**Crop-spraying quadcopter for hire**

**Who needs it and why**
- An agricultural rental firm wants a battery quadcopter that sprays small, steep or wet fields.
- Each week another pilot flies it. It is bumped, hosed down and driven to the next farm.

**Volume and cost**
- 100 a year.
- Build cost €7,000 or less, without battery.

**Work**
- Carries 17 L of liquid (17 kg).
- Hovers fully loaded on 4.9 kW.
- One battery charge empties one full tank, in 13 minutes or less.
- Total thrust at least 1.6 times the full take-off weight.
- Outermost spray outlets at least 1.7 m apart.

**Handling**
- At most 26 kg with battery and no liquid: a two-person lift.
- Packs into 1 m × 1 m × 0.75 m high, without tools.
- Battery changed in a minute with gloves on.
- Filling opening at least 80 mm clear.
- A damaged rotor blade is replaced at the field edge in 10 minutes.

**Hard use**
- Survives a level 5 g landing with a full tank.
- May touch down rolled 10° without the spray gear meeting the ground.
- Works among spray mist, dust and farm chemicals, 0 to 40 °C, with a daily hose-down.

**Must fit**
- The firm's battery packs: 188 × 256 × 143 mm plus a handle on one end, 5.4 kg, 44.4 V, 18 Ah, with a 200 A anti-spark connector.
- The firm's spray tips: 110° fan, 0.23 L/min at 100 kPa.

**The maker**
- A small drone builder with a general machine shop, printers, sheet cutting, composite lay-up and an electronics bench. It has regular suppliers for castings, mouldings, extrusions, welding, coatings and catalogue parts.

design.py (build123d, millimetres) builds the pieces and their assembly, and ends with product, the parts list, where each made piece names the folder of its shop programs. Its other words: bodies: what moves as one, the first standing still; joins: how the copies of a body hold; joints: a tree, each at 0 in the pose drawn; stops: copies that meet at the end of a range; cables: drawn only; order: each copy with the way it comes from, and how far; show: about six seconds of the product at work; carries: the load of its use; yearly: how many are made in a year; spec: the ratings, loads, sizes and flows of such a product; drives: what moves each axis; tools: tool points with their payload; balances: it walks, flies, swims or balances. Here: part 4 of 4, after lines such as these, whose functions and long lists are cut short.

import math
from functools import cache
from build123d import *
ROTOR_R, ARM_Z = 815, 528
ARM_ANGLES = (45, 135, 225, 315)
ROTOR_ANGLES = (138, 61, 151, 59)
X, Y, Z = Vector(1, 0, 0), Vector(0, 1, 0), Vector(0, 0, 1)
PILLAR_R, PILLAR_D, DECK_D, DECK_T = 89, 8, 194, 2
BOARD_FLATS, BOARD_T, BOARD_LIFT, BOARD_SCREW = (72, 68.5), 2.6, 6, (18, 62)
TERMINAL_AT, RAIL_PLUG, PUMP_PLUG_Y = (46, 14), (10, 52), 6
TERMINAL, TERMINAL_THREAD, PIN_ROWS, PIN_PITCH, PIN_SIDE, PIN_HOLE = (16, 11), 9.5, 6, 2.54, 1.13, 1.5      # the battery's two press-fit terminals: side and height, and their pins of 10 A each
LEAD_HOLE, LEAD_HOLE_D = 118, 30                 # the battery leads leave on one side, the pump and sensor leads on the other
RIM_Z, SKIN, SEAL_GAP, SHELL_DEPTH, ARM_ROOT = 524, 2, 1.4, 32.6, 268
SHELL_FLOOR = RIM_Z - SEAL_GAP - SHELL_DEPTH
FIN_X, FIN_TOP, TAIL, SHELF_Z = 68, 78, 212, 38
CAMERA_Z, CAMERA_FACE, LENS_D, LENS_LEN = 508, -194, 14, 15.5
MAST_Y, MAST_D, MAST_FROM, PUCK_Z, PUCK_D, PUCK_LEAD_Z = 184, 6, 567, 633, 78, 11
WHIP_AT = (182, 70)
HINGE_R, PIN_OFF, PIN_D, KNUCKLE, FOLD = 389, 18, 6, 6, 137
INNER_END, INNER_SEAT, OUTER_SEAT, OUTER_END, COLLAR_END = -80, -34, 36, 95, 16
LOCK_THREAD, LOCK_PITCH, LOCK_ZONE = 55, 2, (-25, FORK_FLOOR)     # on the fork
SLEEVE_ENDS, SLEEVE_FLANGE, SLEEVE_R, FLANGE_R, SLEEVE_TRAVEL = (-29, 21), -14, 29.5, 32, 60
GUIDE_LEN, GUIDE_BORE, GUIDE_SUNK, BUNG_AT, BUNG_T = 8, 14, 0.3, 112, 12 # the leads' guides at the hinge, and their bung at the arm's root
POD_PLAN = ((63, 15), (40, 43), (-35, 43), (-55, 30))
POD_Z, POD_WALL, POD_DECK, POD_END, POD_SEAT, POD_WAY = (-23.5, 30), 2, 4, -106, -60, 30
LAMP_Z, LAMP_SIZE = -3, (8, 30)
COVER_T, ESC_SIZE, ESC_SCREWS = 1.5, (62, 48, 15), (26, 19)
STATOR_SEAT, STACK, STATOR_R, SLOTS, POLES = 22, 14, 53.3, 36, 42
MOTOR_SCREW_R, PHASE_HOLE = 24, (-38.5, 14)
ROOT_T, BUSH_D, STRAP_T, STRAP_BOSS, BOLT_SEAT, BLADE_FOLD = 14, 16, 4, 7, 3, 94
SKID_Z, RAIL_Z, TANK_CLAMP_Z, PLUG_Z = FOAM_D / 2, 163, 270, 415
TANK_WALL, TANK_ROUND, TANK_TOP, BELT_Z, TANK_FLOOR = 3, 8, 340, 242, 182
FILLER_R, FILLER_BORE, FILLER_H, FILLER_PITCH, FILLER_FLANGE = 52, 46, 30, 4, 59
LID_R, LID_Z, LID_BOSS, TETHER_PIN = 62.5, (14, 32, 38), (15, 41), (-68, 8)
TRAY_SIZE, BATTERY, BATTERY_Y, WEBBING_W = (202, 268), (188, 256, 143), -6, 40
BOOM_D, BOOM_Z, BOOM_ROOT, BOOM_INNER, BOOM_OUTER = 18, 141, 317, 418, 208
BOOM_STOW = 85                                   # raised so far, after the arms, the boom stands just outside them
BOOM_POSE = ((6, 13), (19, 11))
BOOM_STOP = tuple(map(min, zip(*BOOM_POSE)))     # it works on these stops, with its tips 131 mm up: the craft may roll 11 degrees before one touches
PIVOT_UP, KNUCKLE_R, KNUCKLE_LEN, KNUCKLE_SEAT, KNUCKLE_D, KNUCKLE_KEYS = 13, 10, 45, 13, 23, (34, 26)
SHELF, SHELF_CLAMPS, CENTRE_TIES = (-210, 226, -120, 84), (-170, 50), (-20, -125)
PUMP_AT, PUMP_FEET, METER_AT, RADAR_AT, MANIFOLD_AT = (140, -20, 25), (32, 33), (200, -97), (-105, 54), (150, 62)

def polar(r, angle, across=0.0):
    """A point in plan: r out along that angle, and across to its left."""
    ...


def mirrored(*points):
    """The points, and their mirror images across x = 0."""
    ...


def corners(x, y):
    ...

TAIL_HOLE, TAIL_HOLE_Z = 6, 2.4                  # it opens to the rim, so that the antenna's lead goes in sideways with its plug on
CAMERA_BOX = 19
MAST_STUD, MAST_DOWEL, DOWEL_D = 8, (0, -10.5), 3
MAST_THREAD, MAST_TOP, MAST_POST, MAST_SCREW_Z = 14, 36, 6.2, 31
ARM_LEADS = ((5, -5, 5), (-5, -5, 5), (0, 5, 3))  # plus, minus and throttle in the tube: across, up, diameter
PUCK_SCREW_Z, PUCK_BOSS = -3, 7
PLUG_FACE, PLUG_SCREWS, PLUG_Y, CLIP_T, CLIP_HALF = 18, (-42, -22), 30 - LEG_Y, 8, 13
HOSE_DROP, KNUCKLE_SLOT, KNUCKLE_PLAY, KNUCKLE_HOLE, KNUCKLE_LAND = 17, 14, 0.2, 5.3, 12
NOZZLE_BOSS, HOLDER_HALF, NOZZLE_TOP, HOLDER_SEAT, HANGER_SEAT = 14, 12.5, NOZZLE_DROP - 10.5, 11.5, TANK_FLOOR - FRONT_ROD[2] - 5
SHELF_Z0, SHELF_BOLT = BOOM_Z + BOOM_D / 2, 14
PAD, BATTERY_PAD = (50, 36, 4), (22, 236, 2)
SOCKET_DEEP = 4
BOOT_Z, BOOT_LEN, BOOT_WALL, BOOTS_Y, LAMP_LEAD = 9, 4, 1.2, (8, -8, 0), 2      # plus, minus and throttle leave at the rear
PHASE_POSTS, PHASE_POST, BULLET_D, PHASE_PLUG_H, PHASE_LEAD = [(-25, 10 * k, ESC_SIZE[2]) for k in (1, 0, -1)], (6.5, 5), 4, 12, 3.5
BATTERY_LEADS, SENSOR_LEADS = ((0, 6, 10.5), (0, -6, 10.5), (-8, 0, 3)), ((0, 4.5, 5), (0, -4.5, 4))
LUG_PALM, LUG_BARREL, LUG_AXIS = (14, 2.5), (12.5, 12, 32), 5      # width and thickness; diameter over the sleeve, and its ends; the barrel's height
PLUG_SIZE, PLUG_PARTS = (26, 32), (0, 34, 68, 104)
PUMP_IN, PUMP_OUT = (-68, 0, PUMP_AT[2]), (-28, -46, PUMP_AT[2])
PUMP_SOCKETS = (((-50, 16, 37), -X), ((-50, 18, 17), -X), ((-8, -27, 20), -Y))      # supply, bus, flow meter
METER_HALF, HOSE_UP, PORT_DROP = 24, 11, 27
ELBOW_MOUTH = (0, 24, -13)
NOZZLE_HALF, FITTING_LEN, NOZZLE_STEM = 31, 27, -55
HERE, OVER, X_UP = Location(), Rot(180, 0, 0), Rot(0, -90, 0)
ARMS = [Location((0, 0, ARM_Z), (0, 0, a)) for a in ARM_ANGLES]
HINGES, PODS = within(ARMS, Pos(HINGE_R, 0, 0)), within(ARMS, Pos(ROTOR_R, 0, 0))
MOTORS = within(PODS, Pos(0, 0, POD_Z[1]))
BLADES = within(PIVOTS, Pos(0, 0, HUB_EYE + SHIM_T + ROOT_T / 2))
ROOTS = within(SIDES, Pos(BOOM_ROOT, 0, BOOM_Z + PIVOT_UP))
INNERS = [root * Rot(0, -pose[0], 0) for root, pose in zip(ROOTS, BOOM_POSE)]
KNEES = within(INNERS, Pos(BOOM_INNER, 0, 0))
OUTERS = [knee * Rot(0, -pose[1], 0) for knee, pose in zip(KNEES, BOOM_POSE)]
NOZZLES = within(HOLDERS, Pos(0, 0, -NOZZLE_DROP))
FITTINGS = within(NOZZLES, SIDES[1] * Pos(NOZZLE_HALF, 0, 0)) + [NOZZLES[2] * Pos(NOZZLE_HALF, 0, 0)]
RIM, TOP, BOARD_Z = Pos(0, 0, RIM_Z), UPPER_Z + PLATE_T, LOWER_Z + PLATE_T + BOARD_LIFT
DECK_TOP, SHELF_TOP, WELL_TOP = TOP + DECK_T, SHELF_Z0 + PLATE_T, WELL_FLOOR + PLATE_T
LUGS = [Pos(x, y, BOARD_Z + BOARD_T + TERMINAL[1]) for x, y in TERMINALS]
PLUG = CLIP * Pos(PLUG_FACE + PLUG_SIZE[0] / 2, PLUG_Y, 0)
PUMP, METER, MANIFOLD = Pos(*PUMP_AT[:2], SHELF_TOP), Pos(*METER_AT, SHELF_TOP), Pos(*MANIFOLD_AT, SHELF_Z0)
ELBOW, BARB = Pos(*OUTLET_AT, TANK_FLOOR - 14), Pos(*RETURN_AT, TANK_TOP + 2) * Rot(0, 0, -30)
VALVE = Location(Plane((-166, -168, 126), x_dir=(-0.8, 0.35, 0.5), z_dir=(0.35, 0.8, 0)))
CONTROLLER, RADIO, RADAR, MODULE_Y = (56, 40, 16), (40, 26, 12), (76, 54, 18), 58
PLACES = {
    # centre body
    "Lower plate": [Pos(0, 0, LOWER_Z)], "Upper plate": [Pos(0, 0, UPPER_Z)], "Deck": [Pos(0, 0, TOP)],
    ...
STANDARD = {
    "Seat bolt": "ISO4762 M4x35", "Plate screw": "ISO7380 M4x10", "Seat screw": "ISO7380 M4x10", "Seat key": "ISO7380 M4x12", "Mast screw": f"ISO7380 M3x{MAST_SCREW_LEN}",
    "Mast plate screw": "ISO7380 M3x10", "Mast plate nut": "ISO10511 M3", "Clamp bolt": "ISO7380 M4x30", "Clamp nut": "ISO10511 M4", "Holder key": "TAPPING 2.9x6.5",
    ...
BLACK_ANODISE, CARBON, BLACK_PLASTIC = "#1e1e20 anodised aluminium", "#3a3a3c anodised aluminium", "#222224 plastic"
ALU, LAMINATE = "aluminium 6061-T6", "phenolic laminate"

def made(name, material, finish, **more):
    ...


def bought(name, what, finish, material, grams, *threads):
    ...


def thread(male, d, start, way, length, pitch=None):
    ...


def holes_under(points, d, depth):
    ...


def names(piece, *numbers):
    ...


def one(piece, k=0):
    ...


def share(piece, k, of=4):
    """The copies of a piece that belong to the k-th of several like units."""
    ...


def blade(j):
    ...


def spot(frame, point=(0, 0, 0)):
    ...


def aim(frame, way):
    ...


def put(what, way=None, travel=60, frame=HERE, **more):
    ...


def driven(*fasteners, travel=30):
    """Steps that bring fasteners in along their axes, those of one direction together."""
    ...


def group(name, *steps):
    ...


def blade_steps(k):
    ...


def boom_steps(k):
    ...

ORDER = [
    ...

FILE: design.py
    group("pump plate", put("Pump plate-1"), put("Pump-1", Z), put(["Flow meter-1", *names("Meter collet")], Z), driven("Pump screw", "Meter screw"),
          put(["Radar-1", "Manifold-1"], -Z), driven("Shelf screw")),
    put("@pump plate", -Z, 200), put("Centre boom-1", X, 620), *driven("Cross clamp screw"), put(names("Plate clip"), -Z), *driven("Clip bolt", "Clip nut", travel=22),
    *boom_steps(0), *boom_steps(1), put(names("Cable tie"), in_place="tied"), put(["Bleed valve-1", *names("Valve collet")], -Y), put("Dust cap-1", X),
    group("mast", put("Satellite antenna-1"), put("Mast-1", -Z), driven("Mast screw-2")),      # its lead is plugged in before the canopy goes on
    group("canopy", put("Canopy-1"), put("Mast gasket-1", Z), put("Mast plate-1", Z), driven("Mast plate screw", "Mast plate nut", travel=15)),
    put("@canopy", Z, 100), *driven("Canopy screw", travel=15), put("Mast nut-1", Z), put("Tail grommet-1", Y, 10),
    put("@mast", Z), *driven("Mast screw-1"),
    *(step for k in range(4) for step in blade_steps(k)),
    put("Battery-1", path=[[0, 0, 16], [0, 320, 0]]), put("Battery strap-1", in_place="tied"),
]

JOINS = [
    *([one(a, k), one(b, k), how] for k in range(4) for a, b, how in (
        ("Canopy wing", "Inner tube", "glue"), ("Arm bung", "Inner tube", "press"), ("Arm collar", "Inner tube", "glue"), ("Hinge fork", "Inner tube", "glue"), ("Hinge tongue", "Outer tube", "glue"),
        ("Pod", "Outer tube", "clamp"), ("Hinge pin", "Hinge fork", "press"), ("Lamp", "Pod", "glue"), ("Stator core", "Motor base", "glue"),
        ("Rotor shaft", "Rotor cap", "press"), ("Flux ring", "Rotor cap", "glue"), ("Magnet ring", "Flux ring", "glue"),
        ("Root ring", "Hinge fork", "clamp"), ("Arm seat", "Inner tube", "clamp"), ("Tee", "Leg", "clamp"), ("Tank clamp", "Leg", "clamp"))),
    *([ring, one(socket, k), "clamp"] for k in range(4) for ring, socket in zip(share("Clamp ring", k), ("Hinge tongue", "Pod"))),
    *([plug, one("Speed controller", k), "press"] for k in range(4) for plug in share("Phase plug", k)),
    *([one("Bearing outer ring", 2 * k + 1), one("Motor base", k), "press"] for k in range(4)),
    *([guide, one(half, k), "press"] for k in range(4) for guide, half in zip(share("Lead guide", k), ("Hinge fork", "Hinge tongue"))),
    *(pair for k in range(4) for pair in ([one("Tee", k), one("Skid", k // 2), "clamp"], [one("Tee", 4 + k), one("Leg", k), "clamp"], [one("Tee", 4 + k), one("Rail", k // 2), "clamp"],
                                          [one("Skid sleeve", k), one("Skid", k // 2), "glue"], [one("Skid plug", k), one("Skid", k // 2), "press"])),
    *(pair for k in range(2) for pair in ([one("Cross clamp", k), one("Rail", k), "clamp"], [one("Cross clamp", k), "Centre boom-1", "clamp"], [one("Plate clip", k), "Centre boom-1", "clamp"])),
    *([one(socket, k + n), tube, "clamp"] for k in range(2) for socket, n, tube in (
        ("Root fork", 0, "Centre boom-1"), ("Boom tongue", 0, one("Inner boom", k)), ("Tip fork", 0, one("Inner boom", k)), ("Boom tongue", 2, one("Outer boom", k)))),
    *([tie, boom, "tie"] for tie, boom in zip(names("Cable tie"), names("Inner boom", 0, 0, 1, 1) + names("Outer boom") + names("Centre boom", 0, 0))),
    # the knurled inserts are melted into their pockets, not pressed cold
    *([insert, "Tank-1", "press"] for piece in ("Tray insert", "Tank insert") for insert in names(piece)),
    *([terminal, "Power board-1", "press"] for terminal in names("Board terminal")),
    ["Return barb-1", "Return grommet-1", "press"], ["Return grommet-1", "Tank-1", "press"],
    *([seal, "Lower shell-1", "glue"] for piece in ("Nose seal", "Tail seal", "Side seal", "Leg seal") for seal in names(piece)),
    ["Filler neck-1", "Tank-1", "weld"], ["Outlet-1", "Tank-1", "weld"], ["Plug clip-1", "Leg-1", "glue"], ["Tether ring-1", "Filler neck-1", "snap"],
    # the strap is not tied: it closes on itself with hook and loop, and opens by hand
    ["Battery strap-1", "Battery-1", "tie"], ["Battery strap-1", "Battery tray-1", "tie"],
    # pads and modules stick by adhesive film, and peel off
    ["Damping pad-1", "Deck-1", "glue"], ["Flight controller-1", "Damping pad-1", "glue"], ["Radio receiver-1", "Deck-1", "glue"], ["Bus hub-1", "Deck-1", "glue"],
    *([pad, "Battery tray-1", "glue"] for pad in names("Battery pad")),
    *([plug, tube, "press"] for plug, tube in zip(names("Boom plug"), [*names("Outer boom"), "Front boom-1", "Front boom-1"])),
    ["Hanger-1", "Front boom-1", "glue"], ["Hanger-2", "Front boom-1", "glue"],
    ["Mast washer-1", "Mast foot-1", "glue"], ["Foot dowel-1", "Mast foot-1", "press"],
]

BODIES, JOINTS, STOPS, DRIVES = {"frame": ["Lower plate-1"]}, [], [], []
UNLOCKED = SLEEVE_TRAVEL / LOCK_PITCH * 360
PARKED = [(-1) ** k * (ARM_ANGLES[k] + 100 - ROTOR_ANGLES[k]) % 360 for k in range(4)]     # the folded blades lie just outside their arm
for k in range(4):
    n = k + 1
    BODIES[f"arm {n}"] = share("Lead guide", k)[1:] + [c for piece in (
        "Hinge tongue", "Outer tube", "Clamp ring", "Ring screw", "Ring key", "Pod key", "Pod", "Pod cover", "Speed controller", "Phase plug", "Cover screw", "Lamp",
        "Motor base", "Motor screw", "Lead grommet", "Stator core", "Stator winding", "Bearing outer ring", "Outer spacer", "Preload spring") for c in share(piece, k)]
    BODIES[f"sleeve {n}"] = [one("Lock sleeve", k)]
    BODIES[f"rotor {n}"] = [c for piece in ("Rotor cap", "Rotor shaft", "Flux ring", "Magnet ring", "Bearing inner ring", "Inner spacer", "End washer", "End screw",
                                            "Hub", "Hub screw", "Hub strap", "Balancing screw", "Blade bush", "Blade shim", "Wave spring", "Blade bolt") for c in share(piece, k)]
    JOINTS += [
        {"name": f"arm fold {n}", "type": "hinge", "on": "frame", "moves": f"arm {n}", "at": spot(HINGES[k], (0, PIN_OFF, 0)), "axis": [0, 0, 1], "range": [0, FOLD],
         "after": {f"lock {n}": UNLOCKED, f"rotor {n}": PARKED[k], f"blade {n}a": 90, f"blade {n}b": -90}},
        # the sleeve leaves the fork's thread after four and a quarter turns and slides the rest of the way; the clamp ring keeps it on the arm
        {"name": f"lock {n}", "type": "screw", "on": f"arm {n}", "moves": f"sleeve {n}", "at": spot(HINGES[k]), "axis": aim(ARMS[k], X), "pitch": LOCK_PITCH,
         "range": [0, UNLOCKED], "comes_out": True},
        {"name": f"rotor {n}", "type": "hinge", "on": f"arm {n}", "moves": f"rotor {n}", "at": spot(MOTORS[k]), "axis": [0, 0, -1 if k % 2 else 1]}]
    STOPS += [{"joint": f"arm fold {n}", "at": end, "between": [one("Hinge tongue", k), one("Hinge fork", k)]} for end in (0, FOLD)]
    # 0.087 N m/A: hover at 37.4 kg takes 4.2 N m at 2,470 rpm; 22 kgf takes 9.7 N m at 3,780 rpm, which is 112 A at 39.5 V, and one rotor or two could reach it.
    # All four together could lift twice the full weight: 18.7 kgf each at 36 V, while 356 A draw the pack down to 38 V.
    # The controllers cap the speed at 3,400 rpm, short of blade flutter; there each rotor lifts 17.8 kgf.
    DRIVES += [{"joint": f"rotor {n}", "by": [one("Stator core", k), one("Magnet ring", k)], "rated": 4.5, "peak": 10, "speed": 20400}]
    for j in (2 * k, 2 * k + 1):
        name = f"blade {n}{'ab'[j % 2]}"
        BODIES[name] = [blade(j)]
        JOINTS += [{"name": name, "type": "hinge", "on": f"rotor {n}", "moves": name, "at": spot(BLADES[j]), "axis": [0, 0, 1], "range": [-BLADE_FOLD, BLADE_FOLD],
                    "holds_by": [one("Blade shim", 2 * j + 1), blade(j)]}]
        STOPS += [{"joint": name, "at": end, "between": [blade(j), one("Hub", k)]} for end in (-BLADE_FOLD, BLADE_FOLD)]
# Each knuckle's disc springs are drawn down 0.4 mm, to 1,400 N; they press the nylon with 7 MPa, and lose a tenth if it creeps 0.1 mm.
# That holds 3.2 N m wet against the boom's 1.2; a nozzle that meets the ground lifts its boom with about 10 N.
for k, (root, tip) in enumerate(BOOM_POSE):
    n = k + 1
    BODIES[f"inner boom {n}"] = [one("Inner boom", k), one("Boom tongue", k), one("Tip fork", k), one("Knuckle bolt", 2 + k), one("Knuckle nut", 2 + k),
                                 *share("Knuckle washer", 2 + k), *share("Knuckle spring", 2 + k), *names("Knuckle screw", 2 + k, 4 + k), *names("Pinch screw", 2 + k, 4 + k),
                                 *names("Cable tie", 2 * k, 2 * k + 1)]
    BODIES[f"outer boom {n}"] = [one("Boom tongue", 2 + k), one("Knuckle screw", 6 + k), one("Pinch screw", 6 + k), one("Cable tie", 4 + k), *share("Holder key", k, 3), *(one(piece, k) for piece in (
        "Outer boom", "Boom plug", "Nozzle holder", "Holder screw", "Nozzle body", "Nozzle cap", "Nozzle tip", "Push fitting", "Fitting collet", "Blank cap"))]
    for name, on, moves, frame, ends, pair in ((f"boom root {n}", "frame", f"inner boom {n}", ROOTS[k], (BOOM_STOP[0] - root, BOOM_STOW - root), [one("Root fork", k), one("Boom tongue", k)]),
                                               (f"boom tip {n}", f"inner boom {n}", f"outer boom {n}", KNEES[k], (BOOM_STOP[1] - tip, 180 - tip), [one("Tip fork", k), one("Boom tongue", 2 + k)])):
        JOINTS += [{"name": name, "type": "hinge", "on": on, "moves": moves, "at": spot(frame), "axis": aim(frame, -Y), "range": list(ends), "holds_by": pair}]
        STOPS += [{"joint": name, "at": end, "between": pair} for end in ends]


def lead(d, finish, *stretches):
    """A cable or hose; each stretch is a body, a frame, and its points with their directions."""
    return {"d": d, "finish": finish, "through": [[body, spot(frame, p), aim(frame, way)] for body, frame, *stops in stretches for p, way in stops]}


RED, BLACK, GREY, HOSE = "red rubber", "black rubber", "grey rubber", "clear"


def arm_leads(k):
    arm, body = ARMS[k], f"arm {k + 1}"
    end, level = ESC_SIZE[0] / 2, POD_Z[0] + BOOT_Z
    side, fore = (1 if k in (0, 3) else -1), (1 if k < 2 else -1)
    joint, guide = HINGE_R + KNUCKLE, GUIDE_SUNK + GUIDE_LEN / 2

    def hinge(y, z):
        return [("frame", arm, ((joint - 45, y, z), X), ((joint - guide, y, z), X)), (body, arm, ((joint + guide, y, z), X), ((joint + 45, y, z), X))]

    def along(y, z):
        """From the bung through the guides. Two loose turns in the outer tube give 60 mm of slack; the fold takes 43."""
        start, pitch, r = HINGE_R + OUTER_END + 14, 100, 13.5
        spokes = [Vector(0, y, z).normalized().rotate(Axis.X, 90 * n) * r for n in range(9)]
        turns = [(X * (start + n * pitch / 4) + spoke, X * pitch / (2 * math.pi) + X.cross(spoke)) for n, spoke in enumerate(spokes)]
        return [("frame", arm, ((BUNG_AT, y, z), X), ((BUNG_AT + BUNG_T, y, z), X)), *hinge(y / 2, z / 2 + 1), (body, arm, *turns, ((ROTOR_R + POD_SEAT, y, z), X))]

    return [*(lead(d, colour, ("frame", arm, ((BOARD_FLATS[1], y, BOARD_Z + 8 - ARM_Z), X)), *along(y, z), (body, PODS[k], ((-end, boot, level), X)))
              for (y, z, d), boot, colour in zip(ARM_LEADS, BOOTS_Y, (RED, BLACK))),
            lead(ARM_LEADS[2][2], GREY, ("frame", HERE, ((side * (CONTROLLER[0] / 2 - SOCKET_DEEP), fore * 10, CONTROLLER_Z), X * side)), ("frame", arm, ((62, 0, DECK_TOP - ARM_Z), (0.3, 0, -1))),
                 *along(*ARM_LEADS[2][:2]), (body, PODS[k], ((-end, BOOTS_Y[2], level), X))),
            lead(12, "black fabric", *hinge(0, 0)),      # a close braid: it takes the rubbing, and pushes the leads back as the arm unfolds
            *(lead(PHASE_LEAD, BLACK, (body, plug, (Z * (PHASE_PLUG_H - SOCKET_DEEP), Z)), (body, MOTORS[k], *(((PHASE_HOLE[0] + x, y, z), Z) for z in (-POD_DECK - 1, STATOR_SEAT - 5))))
              for plug, (x, y) in zip(PLACES["Phase plug"][3 * k:], (polar(2.2, a) for a in (120, 0, 240)))),
            lead(LAMP_LEAD, BLACK, (body, PODS[k], ((end, 0, level), X), ((POD_PLAN[0][0] - POD_WALL - 6 + SOCKET_DEEP, 0, LAMP_Z - 6), X)))]


def boom_hose(k):
    """It slides in the knuckles' eyes and the ties' loops. A bight under the tank gives the 140 mm that the two folds take.
    The far one runs under the centre boom, out of the radar's sight."""
    s, under, low = 1 - 2 * k, -PIVOT_UP - HOSE_DROP, SHELF_Z0 - PORT_DROP
    far = [((106, MANIFOLD_AT[1], low), -X), ((20, 0, low), -X), *(((x, 0, BOOM_Z - HOSE_DROP + 1.5), -X) for x in CENTRE_TIES), ((-160, 0, low), -X), ((-206, 46, low), Y)]
    start = far if k else [((182, MANIFOLD_AT[1], low), X), ((206, 86, low), Y)]
    bight = [((s * x, y, low), way) for x, y, way in ((206, 128, Y), (230, 152, X * s), (254, 128, -Y), (254, 26, -Y), (280, 0, X * s))]
    return lead(8, HOSE, ("frame", MANIFOLD, ((s * 20, 0, -PORT_DROP), X * s)), ("frame", HERE, *start, *bight),
                ("frame", ROOTS[k], ((-5, 0, under), X)), (f"inner boom {k + 1}", INNERS[k], ((54, 0, under + 1.5), X), ((BOOM_INNER - 54, 0, under + 1.5), X), ((BOOM_INNER - 5, 0, under), X)),
                (f"outer boom {k + 1}", OUTERS[k], ((58, 0, under + 1.5), X)), (f"outer boom {k + 1}", FITTINGS[k], ((FITTING_LEN + 6, 0, 0), -X), ((14, 0, 0), -X)))


def down_and_out(side, x, y):
    """From the well through the lower plate and the grommet."""
    return [((side * 86 + x, y * 2, BOARD_Z + 15), X * side), ((side * LEAD_HOLE + x, y, SHELL_FLOOR + 4), -Z), ((side * LEAD_HOLE + x, y, SHELL_FLOOR - 4), -Z)]


def plugged(middle, size, way, at, leaving=False):
    """A lead's end in a module's socket."""
    bottom = Vector(way.X * (size[0] / 2 - SOCKET_DEEP), at) if way.X else Vector(at, way.Y * (size[1] / 2 - SOCKET_DEEP))
    return (Vector(middle) + bottom, way if leaving else -way)


CONTROLLER_Z = DECK_TOP + PAD[2] + CONTROLLER[2] / 2
BRAIN, RECEIVER, BUS = ((0, 0, CONTROLLER_Z), CONTROLLER), *(((0, y, DECK_TOP + RADIO[2] / 2), RADIO) for y in (MODULE_Y, -MODULE_Y))
ALTIMETER, RAIL_TOP = ((*RADAR_AT, SHELF_Z0 - RADAR[2] / 2), RADAR), BOARD_Z + BOARD_T + 8
PUMP_ENDS = [(Vector(mouth) - way * SOCKET_DEEP, -way) for mouth, way in PUMP_SOCKETS]
CAMERA_BACK = CAMERA_FACE + CAMERA_BOX - SOCKET_DEEP

# Supply rails; the currents "for seconds" are what the motors could draw without the speed cap
#   44.4 V, 110 A in hover and 356 A for seconds: battery (own protection, 450 A) - anti-spark connector, the only hard isolation - 4 AWG pair with crimped lugs, bolted to the power board's terminals
#       four keyed sockets of 60 A and 120 A peak, for 28 A in hover and 112 A for seconds - 10 AWG pairs through the arms - speed controllers - three phase leads to each stator;
#           these have no fuse, which would drop the craft, and each controller limits its own current
#       XT30 outlet, 1.4 A behind a 5 A fuse - pump, whose driver feeds and reads the flow meter
#   12 V, 0.36 A of 0.6: converter on the power board, behind its own fuse - camera, and bus hub - radar and satellite antenna
#   5 V, 0.5 A: two converters of 0.6 A on the power board, each with its own fuse, latched plug and lead - the flight controller's two inlets - receiver
#   The four fuses break 1,500 A DC; the full pack drives about 550 A into a short in the pump's lead, and 1,260 A into one at the board.
# Signals: a throttle lead from the flight controller to each speed controller, which also feeds its pod's lamp; the motors stop on its disarm command.
# The first 5 V lead has a third core for the battery's voltage, and the receiver's lead a serial pair.
# CAN pairs run from the flight controller by the bus hub to satellite antenna, radar and pump, and through the connector's signal contacts to the battery's gauge.
# There are no brakes and no encoders.
CABLES = [
    *(cable for k in range(4) for cable in arm_leads(k)),
    *(lead(d, colour, ("frame", lug, ((LUG_BARREL[2] - SOCKET_DEEP, 0, LUG_AXIS), X)), ("frame", HERE, *down_and_out(1, x, y)[1:], ((150, y - 8, 440), (0.7, -0.3, -0.7))),
           ("frame", PLUG, ((0, 0, 1.3 * y), Y))) for (x, y, d), lug, colour in zip(BATTERY_LEADS, LUGS, (RED, BLACK))),
    lead(BATTERY_LEADS[2][2], GREY, ("frame", HERE, plugged(*BUS, -Y, 11, True), ((34, -70, DECK_TOP + 10), (1, 1, 0)), ((46, -46, DECK_TOP), (0.2, 0.5, -1)), ((80, -22, 540), (1, 0.5, -0.2)),
                                     *down_and_out(1, *BATTERY_LEADS[2][:2])[1:], ((142, -12, 434), (0.7, -0.3, -0.7))), ("frame", PLUG, ((-8, 0, 0), Y))),
    *(lead(d, BLACK, ("frame", PLUG, ((x, PLUG_PARTS[3], y), Y)), ("frame", HERE, ((140, 176 + x, PLUG_Z + y - 10), -X), ((74 - x, BATTERY_Y + BATTERY[1] / 2, PLUG_Z + y - 14), -Y))) for x, y, d in BATTERY_LEADS),
    lead(2.5, BLACK, ("frame", PLUG, ((6, 80, -14), -Z)), ("frame", PLACES["Dust cap"][0], ((0, 0, 30), -Z))),
    lead(SENSOR_LEADS[0][2], BLACK, ("frame", HERE, ((-BOARD_FLATS[0], PUMP_PLUG_Y, BOARD_Z + 6), -X), *down_and_out(-1, *SENSOR_LEADS[0][:2]), ((-172, 10, 400), (-0.3, 0, -1)), ((-212, 10, 240), -Z),
                                     ((-170, 14, 184), X), ((40, 14, 184), X)), ("frame", PUMP, PUMP_ENDS[0])),

    lead(SENSOR_LEADS[1][2], GREY, ("frame", HERE, plugged(*BUS, -X, 0, True), ((-48, -44, DECK_TOP), -Z), ((-70, -20, 532), -X), *down_and_out(-1, *SENSOR_LEADS[1][:2])[1:], ((-172, -10, 400), (-0.3, 0, -1)),
                                    ((-212, 24, 240), -Z), ((-180, 50, 165), (0.1, 0.3, -1)), plugged(*ALTIMETER, -X, 0))),
    lead(3, GREY, ("frame", HERE, plugged(*ALTIMETER, X, 0, True), ((-24, 52, SHELF_TOP), (1, -0.1, 0.6)), ((30, 34, 168), (1, -0.6, 0.2))), ("frame", PUMP, PUMP_ENDS[1])),
    lead(2.5, "yellow rubber", ("frame", PUMP, (PUMP_ENDS[2][0], -Y)), ("frame", METER, ((-30, 26, 32), (1, -0.5, 0.3)), ((0, 4, 22 - SOCKET_DEEP), -Z))),
    *(lead(3, GREY, ("frame", HERE, ((s * RAIL_PLUG[0], RAIL_PLUG[1], RAIL_TOP), Z), ((s * 40, 48, DECK_TOP), Z), ((s * 24 + at / 2, 34, CONTROLLER_Z + 10), -X * s), plugged(*BRAIN, Y, at))) for s, at in ((-1, -14), (1, 0))),
    lead(3, GREY, ("frame", HERE, plugged(*BRAIN, Y, 14, True), plugged(*RECEIVER, -Y, 0))),
    lead(3, GREY, ("frame", HERE, plugged(*BRAIN, -Y, 0, True), plugged(*BUS, Y, 0))),
    lead(3, BLACK, ("frame", HERE, ((RAIL_PLUG[0], -RAIL_PLUG[1], RAIL_TOP), Z), ((40, -48, DECK_TOP), Z), plugged(*BUS, X, 0))),
    lead(3, BLACK, ("frame", HERE, ((-RAIL_PLUG[0], -RAIL_PLUG[1], RAIL_TOP), Z), ((-12, -PILLAR_R, ARM_Z), -Y), ((-2, CAMERA_BACK, CAMERA_Z), -Y))),
    lead(3, GREY, ("frame", HERE, plugged(*RECEIVER, Y, -10, True), ((-28, 86, DECK_TOP + 16), (-1, 0, 0.4)), ((-60, 40, DECK_TOP + 26), -Y), ((-58, -46, DECK_TOP + 24), (0.2, -1, 0)),
                   ((-8, -98, DECK_TOP + 14), (1, -0.7, -0.1)), ((20, -130, TOP + 8), -Y), ((20, -160, TOP - 12), -Z), ((2, CAMERA_BACK, CAMERA_Z), -Y))),
    *(lead(2, BLACK, ("frame", HERE, plugged(*RECEIVER, X * s, 0, True), ((s * 110, 50, TOP + 10), X * s), ((s * 160, 62, TOP - 12), (s, 0.3, -1)), ((s * WHIP_AT[0], WHIP_AT[1], SHELL_FLOOR + 10), -Z))) for s in (1, -1)),
    lead(3, BLACK, ("frame", HERE, ((0, MAST_Y + PUCK_D / 2 + 4, PUCK_Z + PUCK_LEAD_Z), -Z), ((6, TAIL + 14, 580), -Z), ((0, TAIL + 14, RIM_Z + 16), -Z), ((0, TAIL + 2, RIM_Z + TAIL_HOLE_Z), -Y),
                    ((0, TAIL - 8, RIM_Z + TAIL_HOLE_Z), -Y), ((36, 176, 541), (0.3, -1, 0.4)), ((38, 152, TOP + 6), (0, -1, 0.4)), ((40, 110, TOP + 12), -Y),
                    ((50, 0, DECK_TOP + 24), -Y), ((28, -30, DECK_TOP + 14), (-1, -0.3, -0.3)), plugged(*BUS, Y, 11))),
    # tank - strainer - pump - flow meter - manifold - three nozzles; the return line runs from the front nozzle to the tank
    # through a valve that hangs in its hoses: it relieves at 6 bar, and is lifted by hand to prime the pump.
    # The tips pass 0.69 L/min at 1 bar and 1.55 at 5 bar, which empties the tank in 11 minutes.
    lead(12, HOSE, ("frame", ELBOW, ((0, 10, ELBOW_MOUTH[2]), Y), (ELBOW_MOUTH, Y)), ("frame", HERE, ((4, -85, 176), (0.1, 1, 0.2))), ("frame", PUMP, (PUMP_IN, X), (Vector(PUMP_IN) + X * 14, X))),
    lead(8, HOSE, ("frame", PUMP, (Vector(PUMP_OUT) + Y * 14, -Y), (PUMP_OUT, -Y)), ("frame", METER, ((-METER_HALF - 22, 0, HOSE_UP + 2), (1, 0, -0.2)), ((-METER_HALF - 4, 0, HOSE_UP), X), ((-12, 0, HOSE_UP), X))),
    lead(8, HOSE, ("frame", METER, ((12, 0, HOSE_UP), X), ((METER_HALF + 4, 0, HOSE_UP), X)), ("frame", HERE, ((254, -104, 138), -Z), ((226, -104, 112), -X), ((162, -40, 118), Y)),
         ("frame", MANIFOLD, ((12, -26, -PORT_DROP), Y), ((12, -10, -PORT_DROP), Y))),
    boom_hose(0), boom_hose(1),
    lead(8, HOSE, ("frame", MANIFOLD, ((-12, -10, -PORT_DROP), -Y), ((-12, -26, -PORT_DROP), -Y)), ("frame", HERE, ((166, -70, 98), (0.2, -1, 0)), ((160, -172, 112), (-0.3, -1, 0.1))), ("frame", FITTINGS[3], ((FITTING_LEN + 30, 0, 0), -X), ((14, 0, 0), -X))),
    lead(8, HOSE, ("frame", FITTINGS[2], ((14, 0, 0), X), ((FITTING_LEN + 8, 0, 0), X)), ("frame", VALVE, ((-23, 0, 0), X), ((-6, 0, 0), X))),
    lead(8, HOSE, ("frame", VALVE, ((6, 0, 0), X), ((23, 0, 0), X)), ("frame", HERE, ((-210, -134, 225), Z), ((-178, -128, 325), (0.4, -0.1, 1))), ("frame", BARB, ((-50, 0, 9), X), ((-4, 0, 8), X))),
]

SHOW = [
    {"move": {f"boom {joint} {k + 1}": stop - angle for k, pose in enumerate(BOOM_POSE) for joint, angle, stop in zip(("root", "tip"), pose, BOOM_STOP)}, "seconds": 0.6},
    {"move": {f"rotor {k + 1}": 1440 + PARKED[k] for k in range(4)}, "seconds": 2.6, "steady": True},
    {"move": {**{f"lock {n}": UNLOCKED for n in (1, 2, 3, 4)}, **{f"blade {n}{j}": s * 90 for n in (1, 2, 3, 4) for j, s in (("a", 1), ("b", -1))}}, "seconds": 1},
    {"move": {**{f"arm fold {n}": FOLD for n in (1, 2, 3, 4)}, **{f"boom tip {k + 1}": 180 - pose[1] for k, pose in enumerate(BOOM_POSE)}}, "seconds": 1.8},
    {"move": {f"boom root {k + 1}": BOOM_STOW - pose[0] for k, pose in enumerate(BOOM_POSE)}, "seconds": 0.8},
]

NOZZLE, STATOR = "spray nozzle with anti-drip valve and 110 degree fan tip, 0.23 L/min at 100 kPa", "frameless outrunner motor, 106 x 14 stator, 36 slots, 42 poles, 110 rpm/V, 44 V 4500 W"
CONNECTOR = "anti-spark battery connector 60 V 200 A, 450 A for 10 s, with two signal contacts"
FITTING, METER_NAME = "push-in fitting M10x1 for 8 mm hose", "turbine flow meter 5 V, 0.3 to 6 L/min"
VALVE_NAME = "push-in relief and bleed valve, 600 kPa, for 8 mm hose"
BLUE_PLASTIC = "#1565c8 plastic"

product = {
    "name": "Crop-spraying quadcopter",
    "yearly": 100,
    "pieces": {
        **made("Canopy", "ABS", "#0c47b5 paint"), **made("Lower shell", "ABS", BLACK_PLASTIC),
        **{n: p for name in ("Lower plate", "Upper plate", "Deck", "Battery tray", "Pump plate") for n, p in made(name, LAMINATE, BLACK_PLASTIC).items()},
        **{n: p for name in ("Inner tube", "Outer tube", "Leg", "Skid", "Rail", "Centre boom", "Inner boom", "Outer boom", "Front boom", "Mast") for n, p in made(name, ALU, CARBON).items()},
        **{n: p for name in ("Arm seat", "Pillar", "Clamp ring", "Root ring", "Pod", "Motor base", "Rotor cap", "Leg socket", "Tank clamp") for n, p in made(name, ALU, BLACK_ANODISE).items()},
        **made("Hinge tongue", ALU, BLACK_ANODISE), **made("Lead guide", "acetal (POM)", "white plastic"), **made("Tank sleeve", ALU, BLACK_ANODISE),
        **{n: p for name, male in (("Hinge fork", True), ("Lock sleeve", False))
           for n, p in made(name, ALU, BLACK_ANODISE, threads=[thread(male, LOCK_THREAD, X * LOCK_ZONE[0], X, LOCK_ZONE[1] - LOCK_ZONE[0], LOCK_PITCH)]).items()},
        **made("Mast foot", ALU, BLACK_ANODISE, threads=[thread(True, MAST_THREAD, Z * 8, Z, 15, 1), thread(True, MAST_STUD, Z * -12, Z, 9, 1.25)]),
        **made("Mast nut", ALU, BLACK_ANODISE, threads=[thread(False, MAST_THREAD, (0, 0, 0), Z, 16, 1)]),
        **made("Hub", "aluminium 7075-T6", BLACK_ANODISE), **made("Hub strap", "aluminium 7075-T6", BLACK_ANODISE), **made("Pod cover", "aluminium 5052-H32", BLACK_ANODISE),
        **made("Mast plate", "aluminium 5052-H32", BLACK_ANODISE),
        **made("Outer spacer", ALU, "aluminium"), **made("Inner spacer", ALU, "aluminium"), **made("End washer", "stainless steel 303", "stainless steel"),
        **made("Rotor shaft", "stainless steel 420", "stainless steel"), **made("Flux ring", "mild steel S235", "#1e1e20 paint"), **made("Blade bush", "aluminium 7075-T6", BLACK_ANODISE),
        **made("Blade shim", "PTFE", "white plastic"), **made("Hinge shim", "PTFE", "white plastic"),
        **made("Anticlockwise blade", "PA6-GF30", "#58585c plastic"), **made("Clockwise blade", "PA6-GF30", "#58585c plastic"),
        **{n: p for name in ("Canopy wing", "Nose bracket", "Side bracket", "Tee", "Plug clip", "Tether ring", "Cross clamp", "Root fork", "Tip fork", "Boom tongue",
                             "Nozzle holder", "Hanger", "Plate clip") for n, p in made(name, "PA12", BLACK_PLASTIC).items()},
        **{n: p for name in ("Nose seal", "Tail seal", "Side seal", "Leg seal", "Arm collar", "Arm bung", "Damping pad", "Battery pad", "Skid sleeve") for n, p in made(name, "foam", "#343436 foam").items()},
        **{n: p for name in ("Mast washer", "Mast gasket", "Whip washer") for n, p in made(name, "rubber EPDM", BLACK).items()}, **made("Cap gasket", "rubber FKM", BLACK),
        **made("Tether strap", "PA12", BLACK_PLASTIC, flexible=True), **made("Tank", "HDPE", "#ececea plastic"), **made("Power board", "FR4", "green"),
        **made("Filler neck", "HDPE", "#ececea plastic", threads=[thread(True, 2 * FILLER_R, Z * 13, Z, FILLER_H - 13, FILLER_PITCH)]),
        **made("Outlet", "HDPE", "#ececea plastic", threads=[thread(False, 14, Z * -14, Z, 17, 1.5)]),
        **made("Filler cap", "PP", "#2c2c2e plastic", threads=[thread(False, 2 * FILLER_R, Z * LID_Z[0], Z, 11, FILLER_PITCH), thread(False, 10, Z * LID_Z[1], Z, 9, 1.5)]),
        **{name: {"bought": what, "finish": BLACK if "ORING" in what else "brass" if "INSERT" in what else "blackened steel" if name == "Canopy screw" else "stainless steel"} for name, what in STANDARD.items()},
        "Bearing outer ring": {"bought": "BEARING 6001"}, "Bearing inner ring": {"bought": "BEARING 6001"},
        # the threads of bought plastic units lie in brass inserts, which are not drawn
        **bought("Stator core", STATOR, "steel", "electrical steel M270-35A", 260), **bought("Stator winding", STATOR, "#3c2214 paint", "copper", 170),
        **bought("Magnet ring", "42-pole neodymium magnet ring 114 x 108 x 16", "nickel", "steel", 105),
        **bought("Wave spring", "wave spring washer 26 x 17 x 0.3, free height 1.4, 100 N/mm", "stainless steel", "stainless spring steel 301", 0.7),
        **bought("Preload spring", "bearing preload wave spring washer 27.5 x 23 x 0.4, free height 1.7, 70 N/mm", "stainless steel", "stainless spring steel 301", 0.6),
        **bought("Knuckle spring", "two nested disc springs 15 x 5.2 x 0.7, free height 1.95, 1400 N at 1.55", "stainless steel", "stainless spring steel 301", 1.7),
        **bought("Knuckle washer", "extra large plain washer ISO 7094, 18 x 5.5 x 2", "blackened steel", "stainless steel 304", 3.6),
        **bought("Tank washer", "penny washer 25 x 5.3 x 1.5", "stainless steel", "stainless steel 304", 5.5),
        **bought("Speed controller", "potted field-oriented motor controller 44 V, 80 A, 150 A peak, IP67, with flying leads", BLACK_PLASTIC, "aluminium", 95, *holes_under(corners(*ESC_SCREWS)[::2], 3, 7)),
        **bought("Phase plug", "4 mm bullet plug in a moulded silicone boot, IP67", BLACK, "silicone", 2),
        **bought("Lamp", "sealed LED navigation lamp 12 V 1 W, with IP67 socket", "#c8c8c0 plastic", "PC", 5),
        **bought("Flight controller", "flight controller with inertial unit, barometer and two supply inlets 5 V 1.5 W", "#55565a paint", "aluminium", 65),
        **bought("Radio receiver", "2.4 GHz 100 mW transceiver for control, telemetry and 4 Mbit/s video, with Ethernet camera input, 5 V 1 W", BLACK_PLASTIC, "ABS", 18),
        **bought("Bus hub", "CAN bus hub 12 V 0.3 W", BLACK_PLASTIC, "ABS", 18),
        **bought("Camera", "sealed wide-angle camera with H.264 video over Ethernet, 12 V 1.5 W", BLACK_PLASTIC, "ABS", 14, *(thread(False, 2, (s * CAMERA_BOX / 2, CAMERA_BOX / 2, 0), -X * s, 5) for s in (1, -1))),
        **bought("Satellite antenna", "satellite receiver with compass, CAN, 12 V 0.5 W", "#2c2c2e plastic", "ABS", 55, thread(False, 3, (MAST_D / 2, 0, PUCK_SCREW_Z), X, 4)),
        **bought("Whip antenna", "2.4 GHz dipole antenna with bulkhead socket", BLACK_PLASTIC, "ABS", 12, thread(True, 6, (0, 0, 0), Z, 10)),
        **bought("Radar", "24 GHz radar altimeter 12 V 2 W", BLACK_PLASTIC, "ABS", 85, *holes_under(mirrored((30, 0)), 3, 7)),
        **bought("Grommet", "split rubber membrane grommet for a 28 mm hole, two leads", BLACK, "rubber", 3),
        **bought("Battery grommet", "split rubber membrane grommet for a 28 mm hole, three leads", BLACK, "rubber", 3), **bought("Lead grommet", "rubber grommet for a 14 mm hole", BLACK, "rubber", 1),
        **bought("Tail grommet", "rubber grommet for a 6 mm hole", BLACK, "rubber", 0.2), **bought("Return grommet", "FKM rubber grommet for a 12 mm hole", BLACK, "rubber FKM", 1),
        **bought("Skid plug", "rubber tube plug 20 mm", BLACK, "rubber", 4), **bought("Boom plug", "rubber tube plug 18 mm", BLACK, "rubber", 2),
        **bought("Shell standoff", "hexagon standoff M3 x 10, male and female", "aluminium", "aluminium", 1, thread(False, 3, (0, 0, 0), Z, 9), thread(True, 3, (0, 0, 10), Z, 8)),
        **bought("Board standoff", "hexagon standoff M3 x 6, male and female", "aluminium", "aluminium", 0.6, thread(False, 3, (0, 0, 0), Z, 5), thread(True, 3, (0, 0, BOARD_LIFT), Z, 8)),
        **bought("Board terminal", "press-fit power terminal M6, 36 pins, 360 A", "tin", "brass", 23, thread(False, 6, Z * TERMINAL[1], -Z, TERMINAL_THREAD)),
        **bought("Battery lug", "crimp ring lug M6 for 4 AWG, with adhesive-lined shrink sleeve", "tin", "copper", 10),
        **bought("Lug washer", "conical spring washer DIN 6796, 14 x 6.4 x 1.5", "stainless steel", "stainless spring steel 301", 1.4),
        **bought("Battery", "lithium polymer battery 44.4 V 18 Ah 25C with protection, thermistor and charge gauge", "#1c2021 plastic", "PC", 5400),
        **bought("Battery strap", "hook-and-loop webbing strap 40 mm", "black fabric", "fabric", 25),
        **bought("Battery socket", CONNECTOR, BLACK_PLASTIC, "PA6", 35, *(thread(False, 3, (-PLUG_SIZE[0] / 2, y - PLUG_Y, 0), X, 7) for y in PLUG_SCREWS)),
        **bought("Connector grip", CONNECTOR, "#f0b800 plastic", "PA6", 20), **bought("Battery plug", CONNECTOR, BLACK_PLASTIC, "PA6", 30),
        **bought("Dust cap", "connector dust cap on a lanyard", "#2c2c2e rubber", "rubber", 8),
        **bought("Pump", "brushless diaphragm pump 44 V 60 W, 5 L/min", BLACK_PLASTIC, "PA6-GF30", 390, *holes_under(corners(*PUMP_FEET), 4, 5)),
        **bought("Flow meter", METER_NAME, BLACK_PLASTIC, "acetal (POM)", 25, *holes_under([(0, 16), (0, -16)], 3, 6)), **bought("Meter collet", METER_NAME, BLUE_PLASTIC, "acetal (POM)", 0.5),
        **bought("Manifold", "push-in manifold, four ports for 8 mm hose", BLACK_PLASTIC, "acetal (POM)", 20, thread(False, 3, (0, 0, 0), -Z, 6)),
        **bought("Bleed valve", VALVE_NAME, BLACK_PLASTIC, "acetal (POM)", 9), **bought("Valve collet", VALVE_NAME, BLUE_PLASTIC, "acetal (POM)", 0.5),
        **bought("Outlet elbow", "push-in elbow M14x1.5 with its face seal and strainer, for 12 mm hose", BLACK_PLASTIC, "acetal (POM)", 14, thread(True, 14, (0, 0, 0), Z, 16, 1.5)),
        **bought("Vent valve", "one-way tank breather M10x1.5 with its face seal", BLACK_PLASTIC, "acetal (POM)", 5, thread(True, 10, Z * -9, Z, 9, 1.5)),
        **bought("Return barb", "barbed tank elbow for 8 mm hose", "white plastic", "PP", 2),
        **bought("Nozzle body", NOZZLE, BLACK_PLASTIC, "acetal (POM)", 38, thread(False, 4, (0, 0, NOZZLE_TOP), -Z, 9.5), *(thread(True, 10, (s * NOZZLE_HALF, 0, 0), X * s, 7, 1) for s in (1, -1))),
        **bought("Nozzle cap", NOZZLE, "#00a078 plastic", "acetal (POM)", 10), **bought("Nozzle tip", NOZZLE, "brass", "brass", 8),
        **bought("Push fitting", FITTING, "brass", "brass", 18, thread(False, 10, (0, 0, 0), X, 9, 1)), **bought("Fitting collet", FITTING, BLUE_PLASTIC, "acetal (POM)", 0.5),
        **bought("Blank cap", "blanking cap M10x1", BLACK_PLASTIC, "acetal (POM)", 4, thread(False, 10, (0, 0, 0), X, 9, 1)),
        **bought("Cable tie", "double-loop cable tie 3.6 mm", BLACK_PLASTIC, "PA6", 0.5),
    },
    "bodies": BODIES, "joins": JOINS, "joints": JOINTS, "stops": STOPS, "drives": DRIVES, "cables": CABLES, "order": ORDER,
    "tools": [{"on": "Tank-1", "at": [0, -50, 265], "payload_kg": 17}],
    "balances": True,
    "carries": [{"on": ["Tank-1"], "newtons": 167}],
    "spec": {"grams": 20400, "volts": 44.4, "watts": 4900,       # 15 kg dry and 5.4 kg of battery
             "loads": [{"on": pod, "newtons": 216, "way": [0, 0, 1], "at": spot(motor)} for pod, motor in zip(names("Pod"), MOTORS)],      # 22 kgf of peak thrust
             "flows": [{"of": "water", "bar": 0, "in": [0, 0, BELT_Z], "out": spot(ELBOW, Vector(ELBOW_MOUTH) - Y * 3), "bore": 5},
                       *({"of": "water", "bar": 6, "in": spot(fitting, (FITTING_LEN - 3, 0, 0)), "out": spot(nozzle, (0, 0, NOZZLE_STEM - 26)), "bore": 2} for fitting, nozzle in zip(FITTINGS, NOZZLES))]},
    "show": SHOW,
}
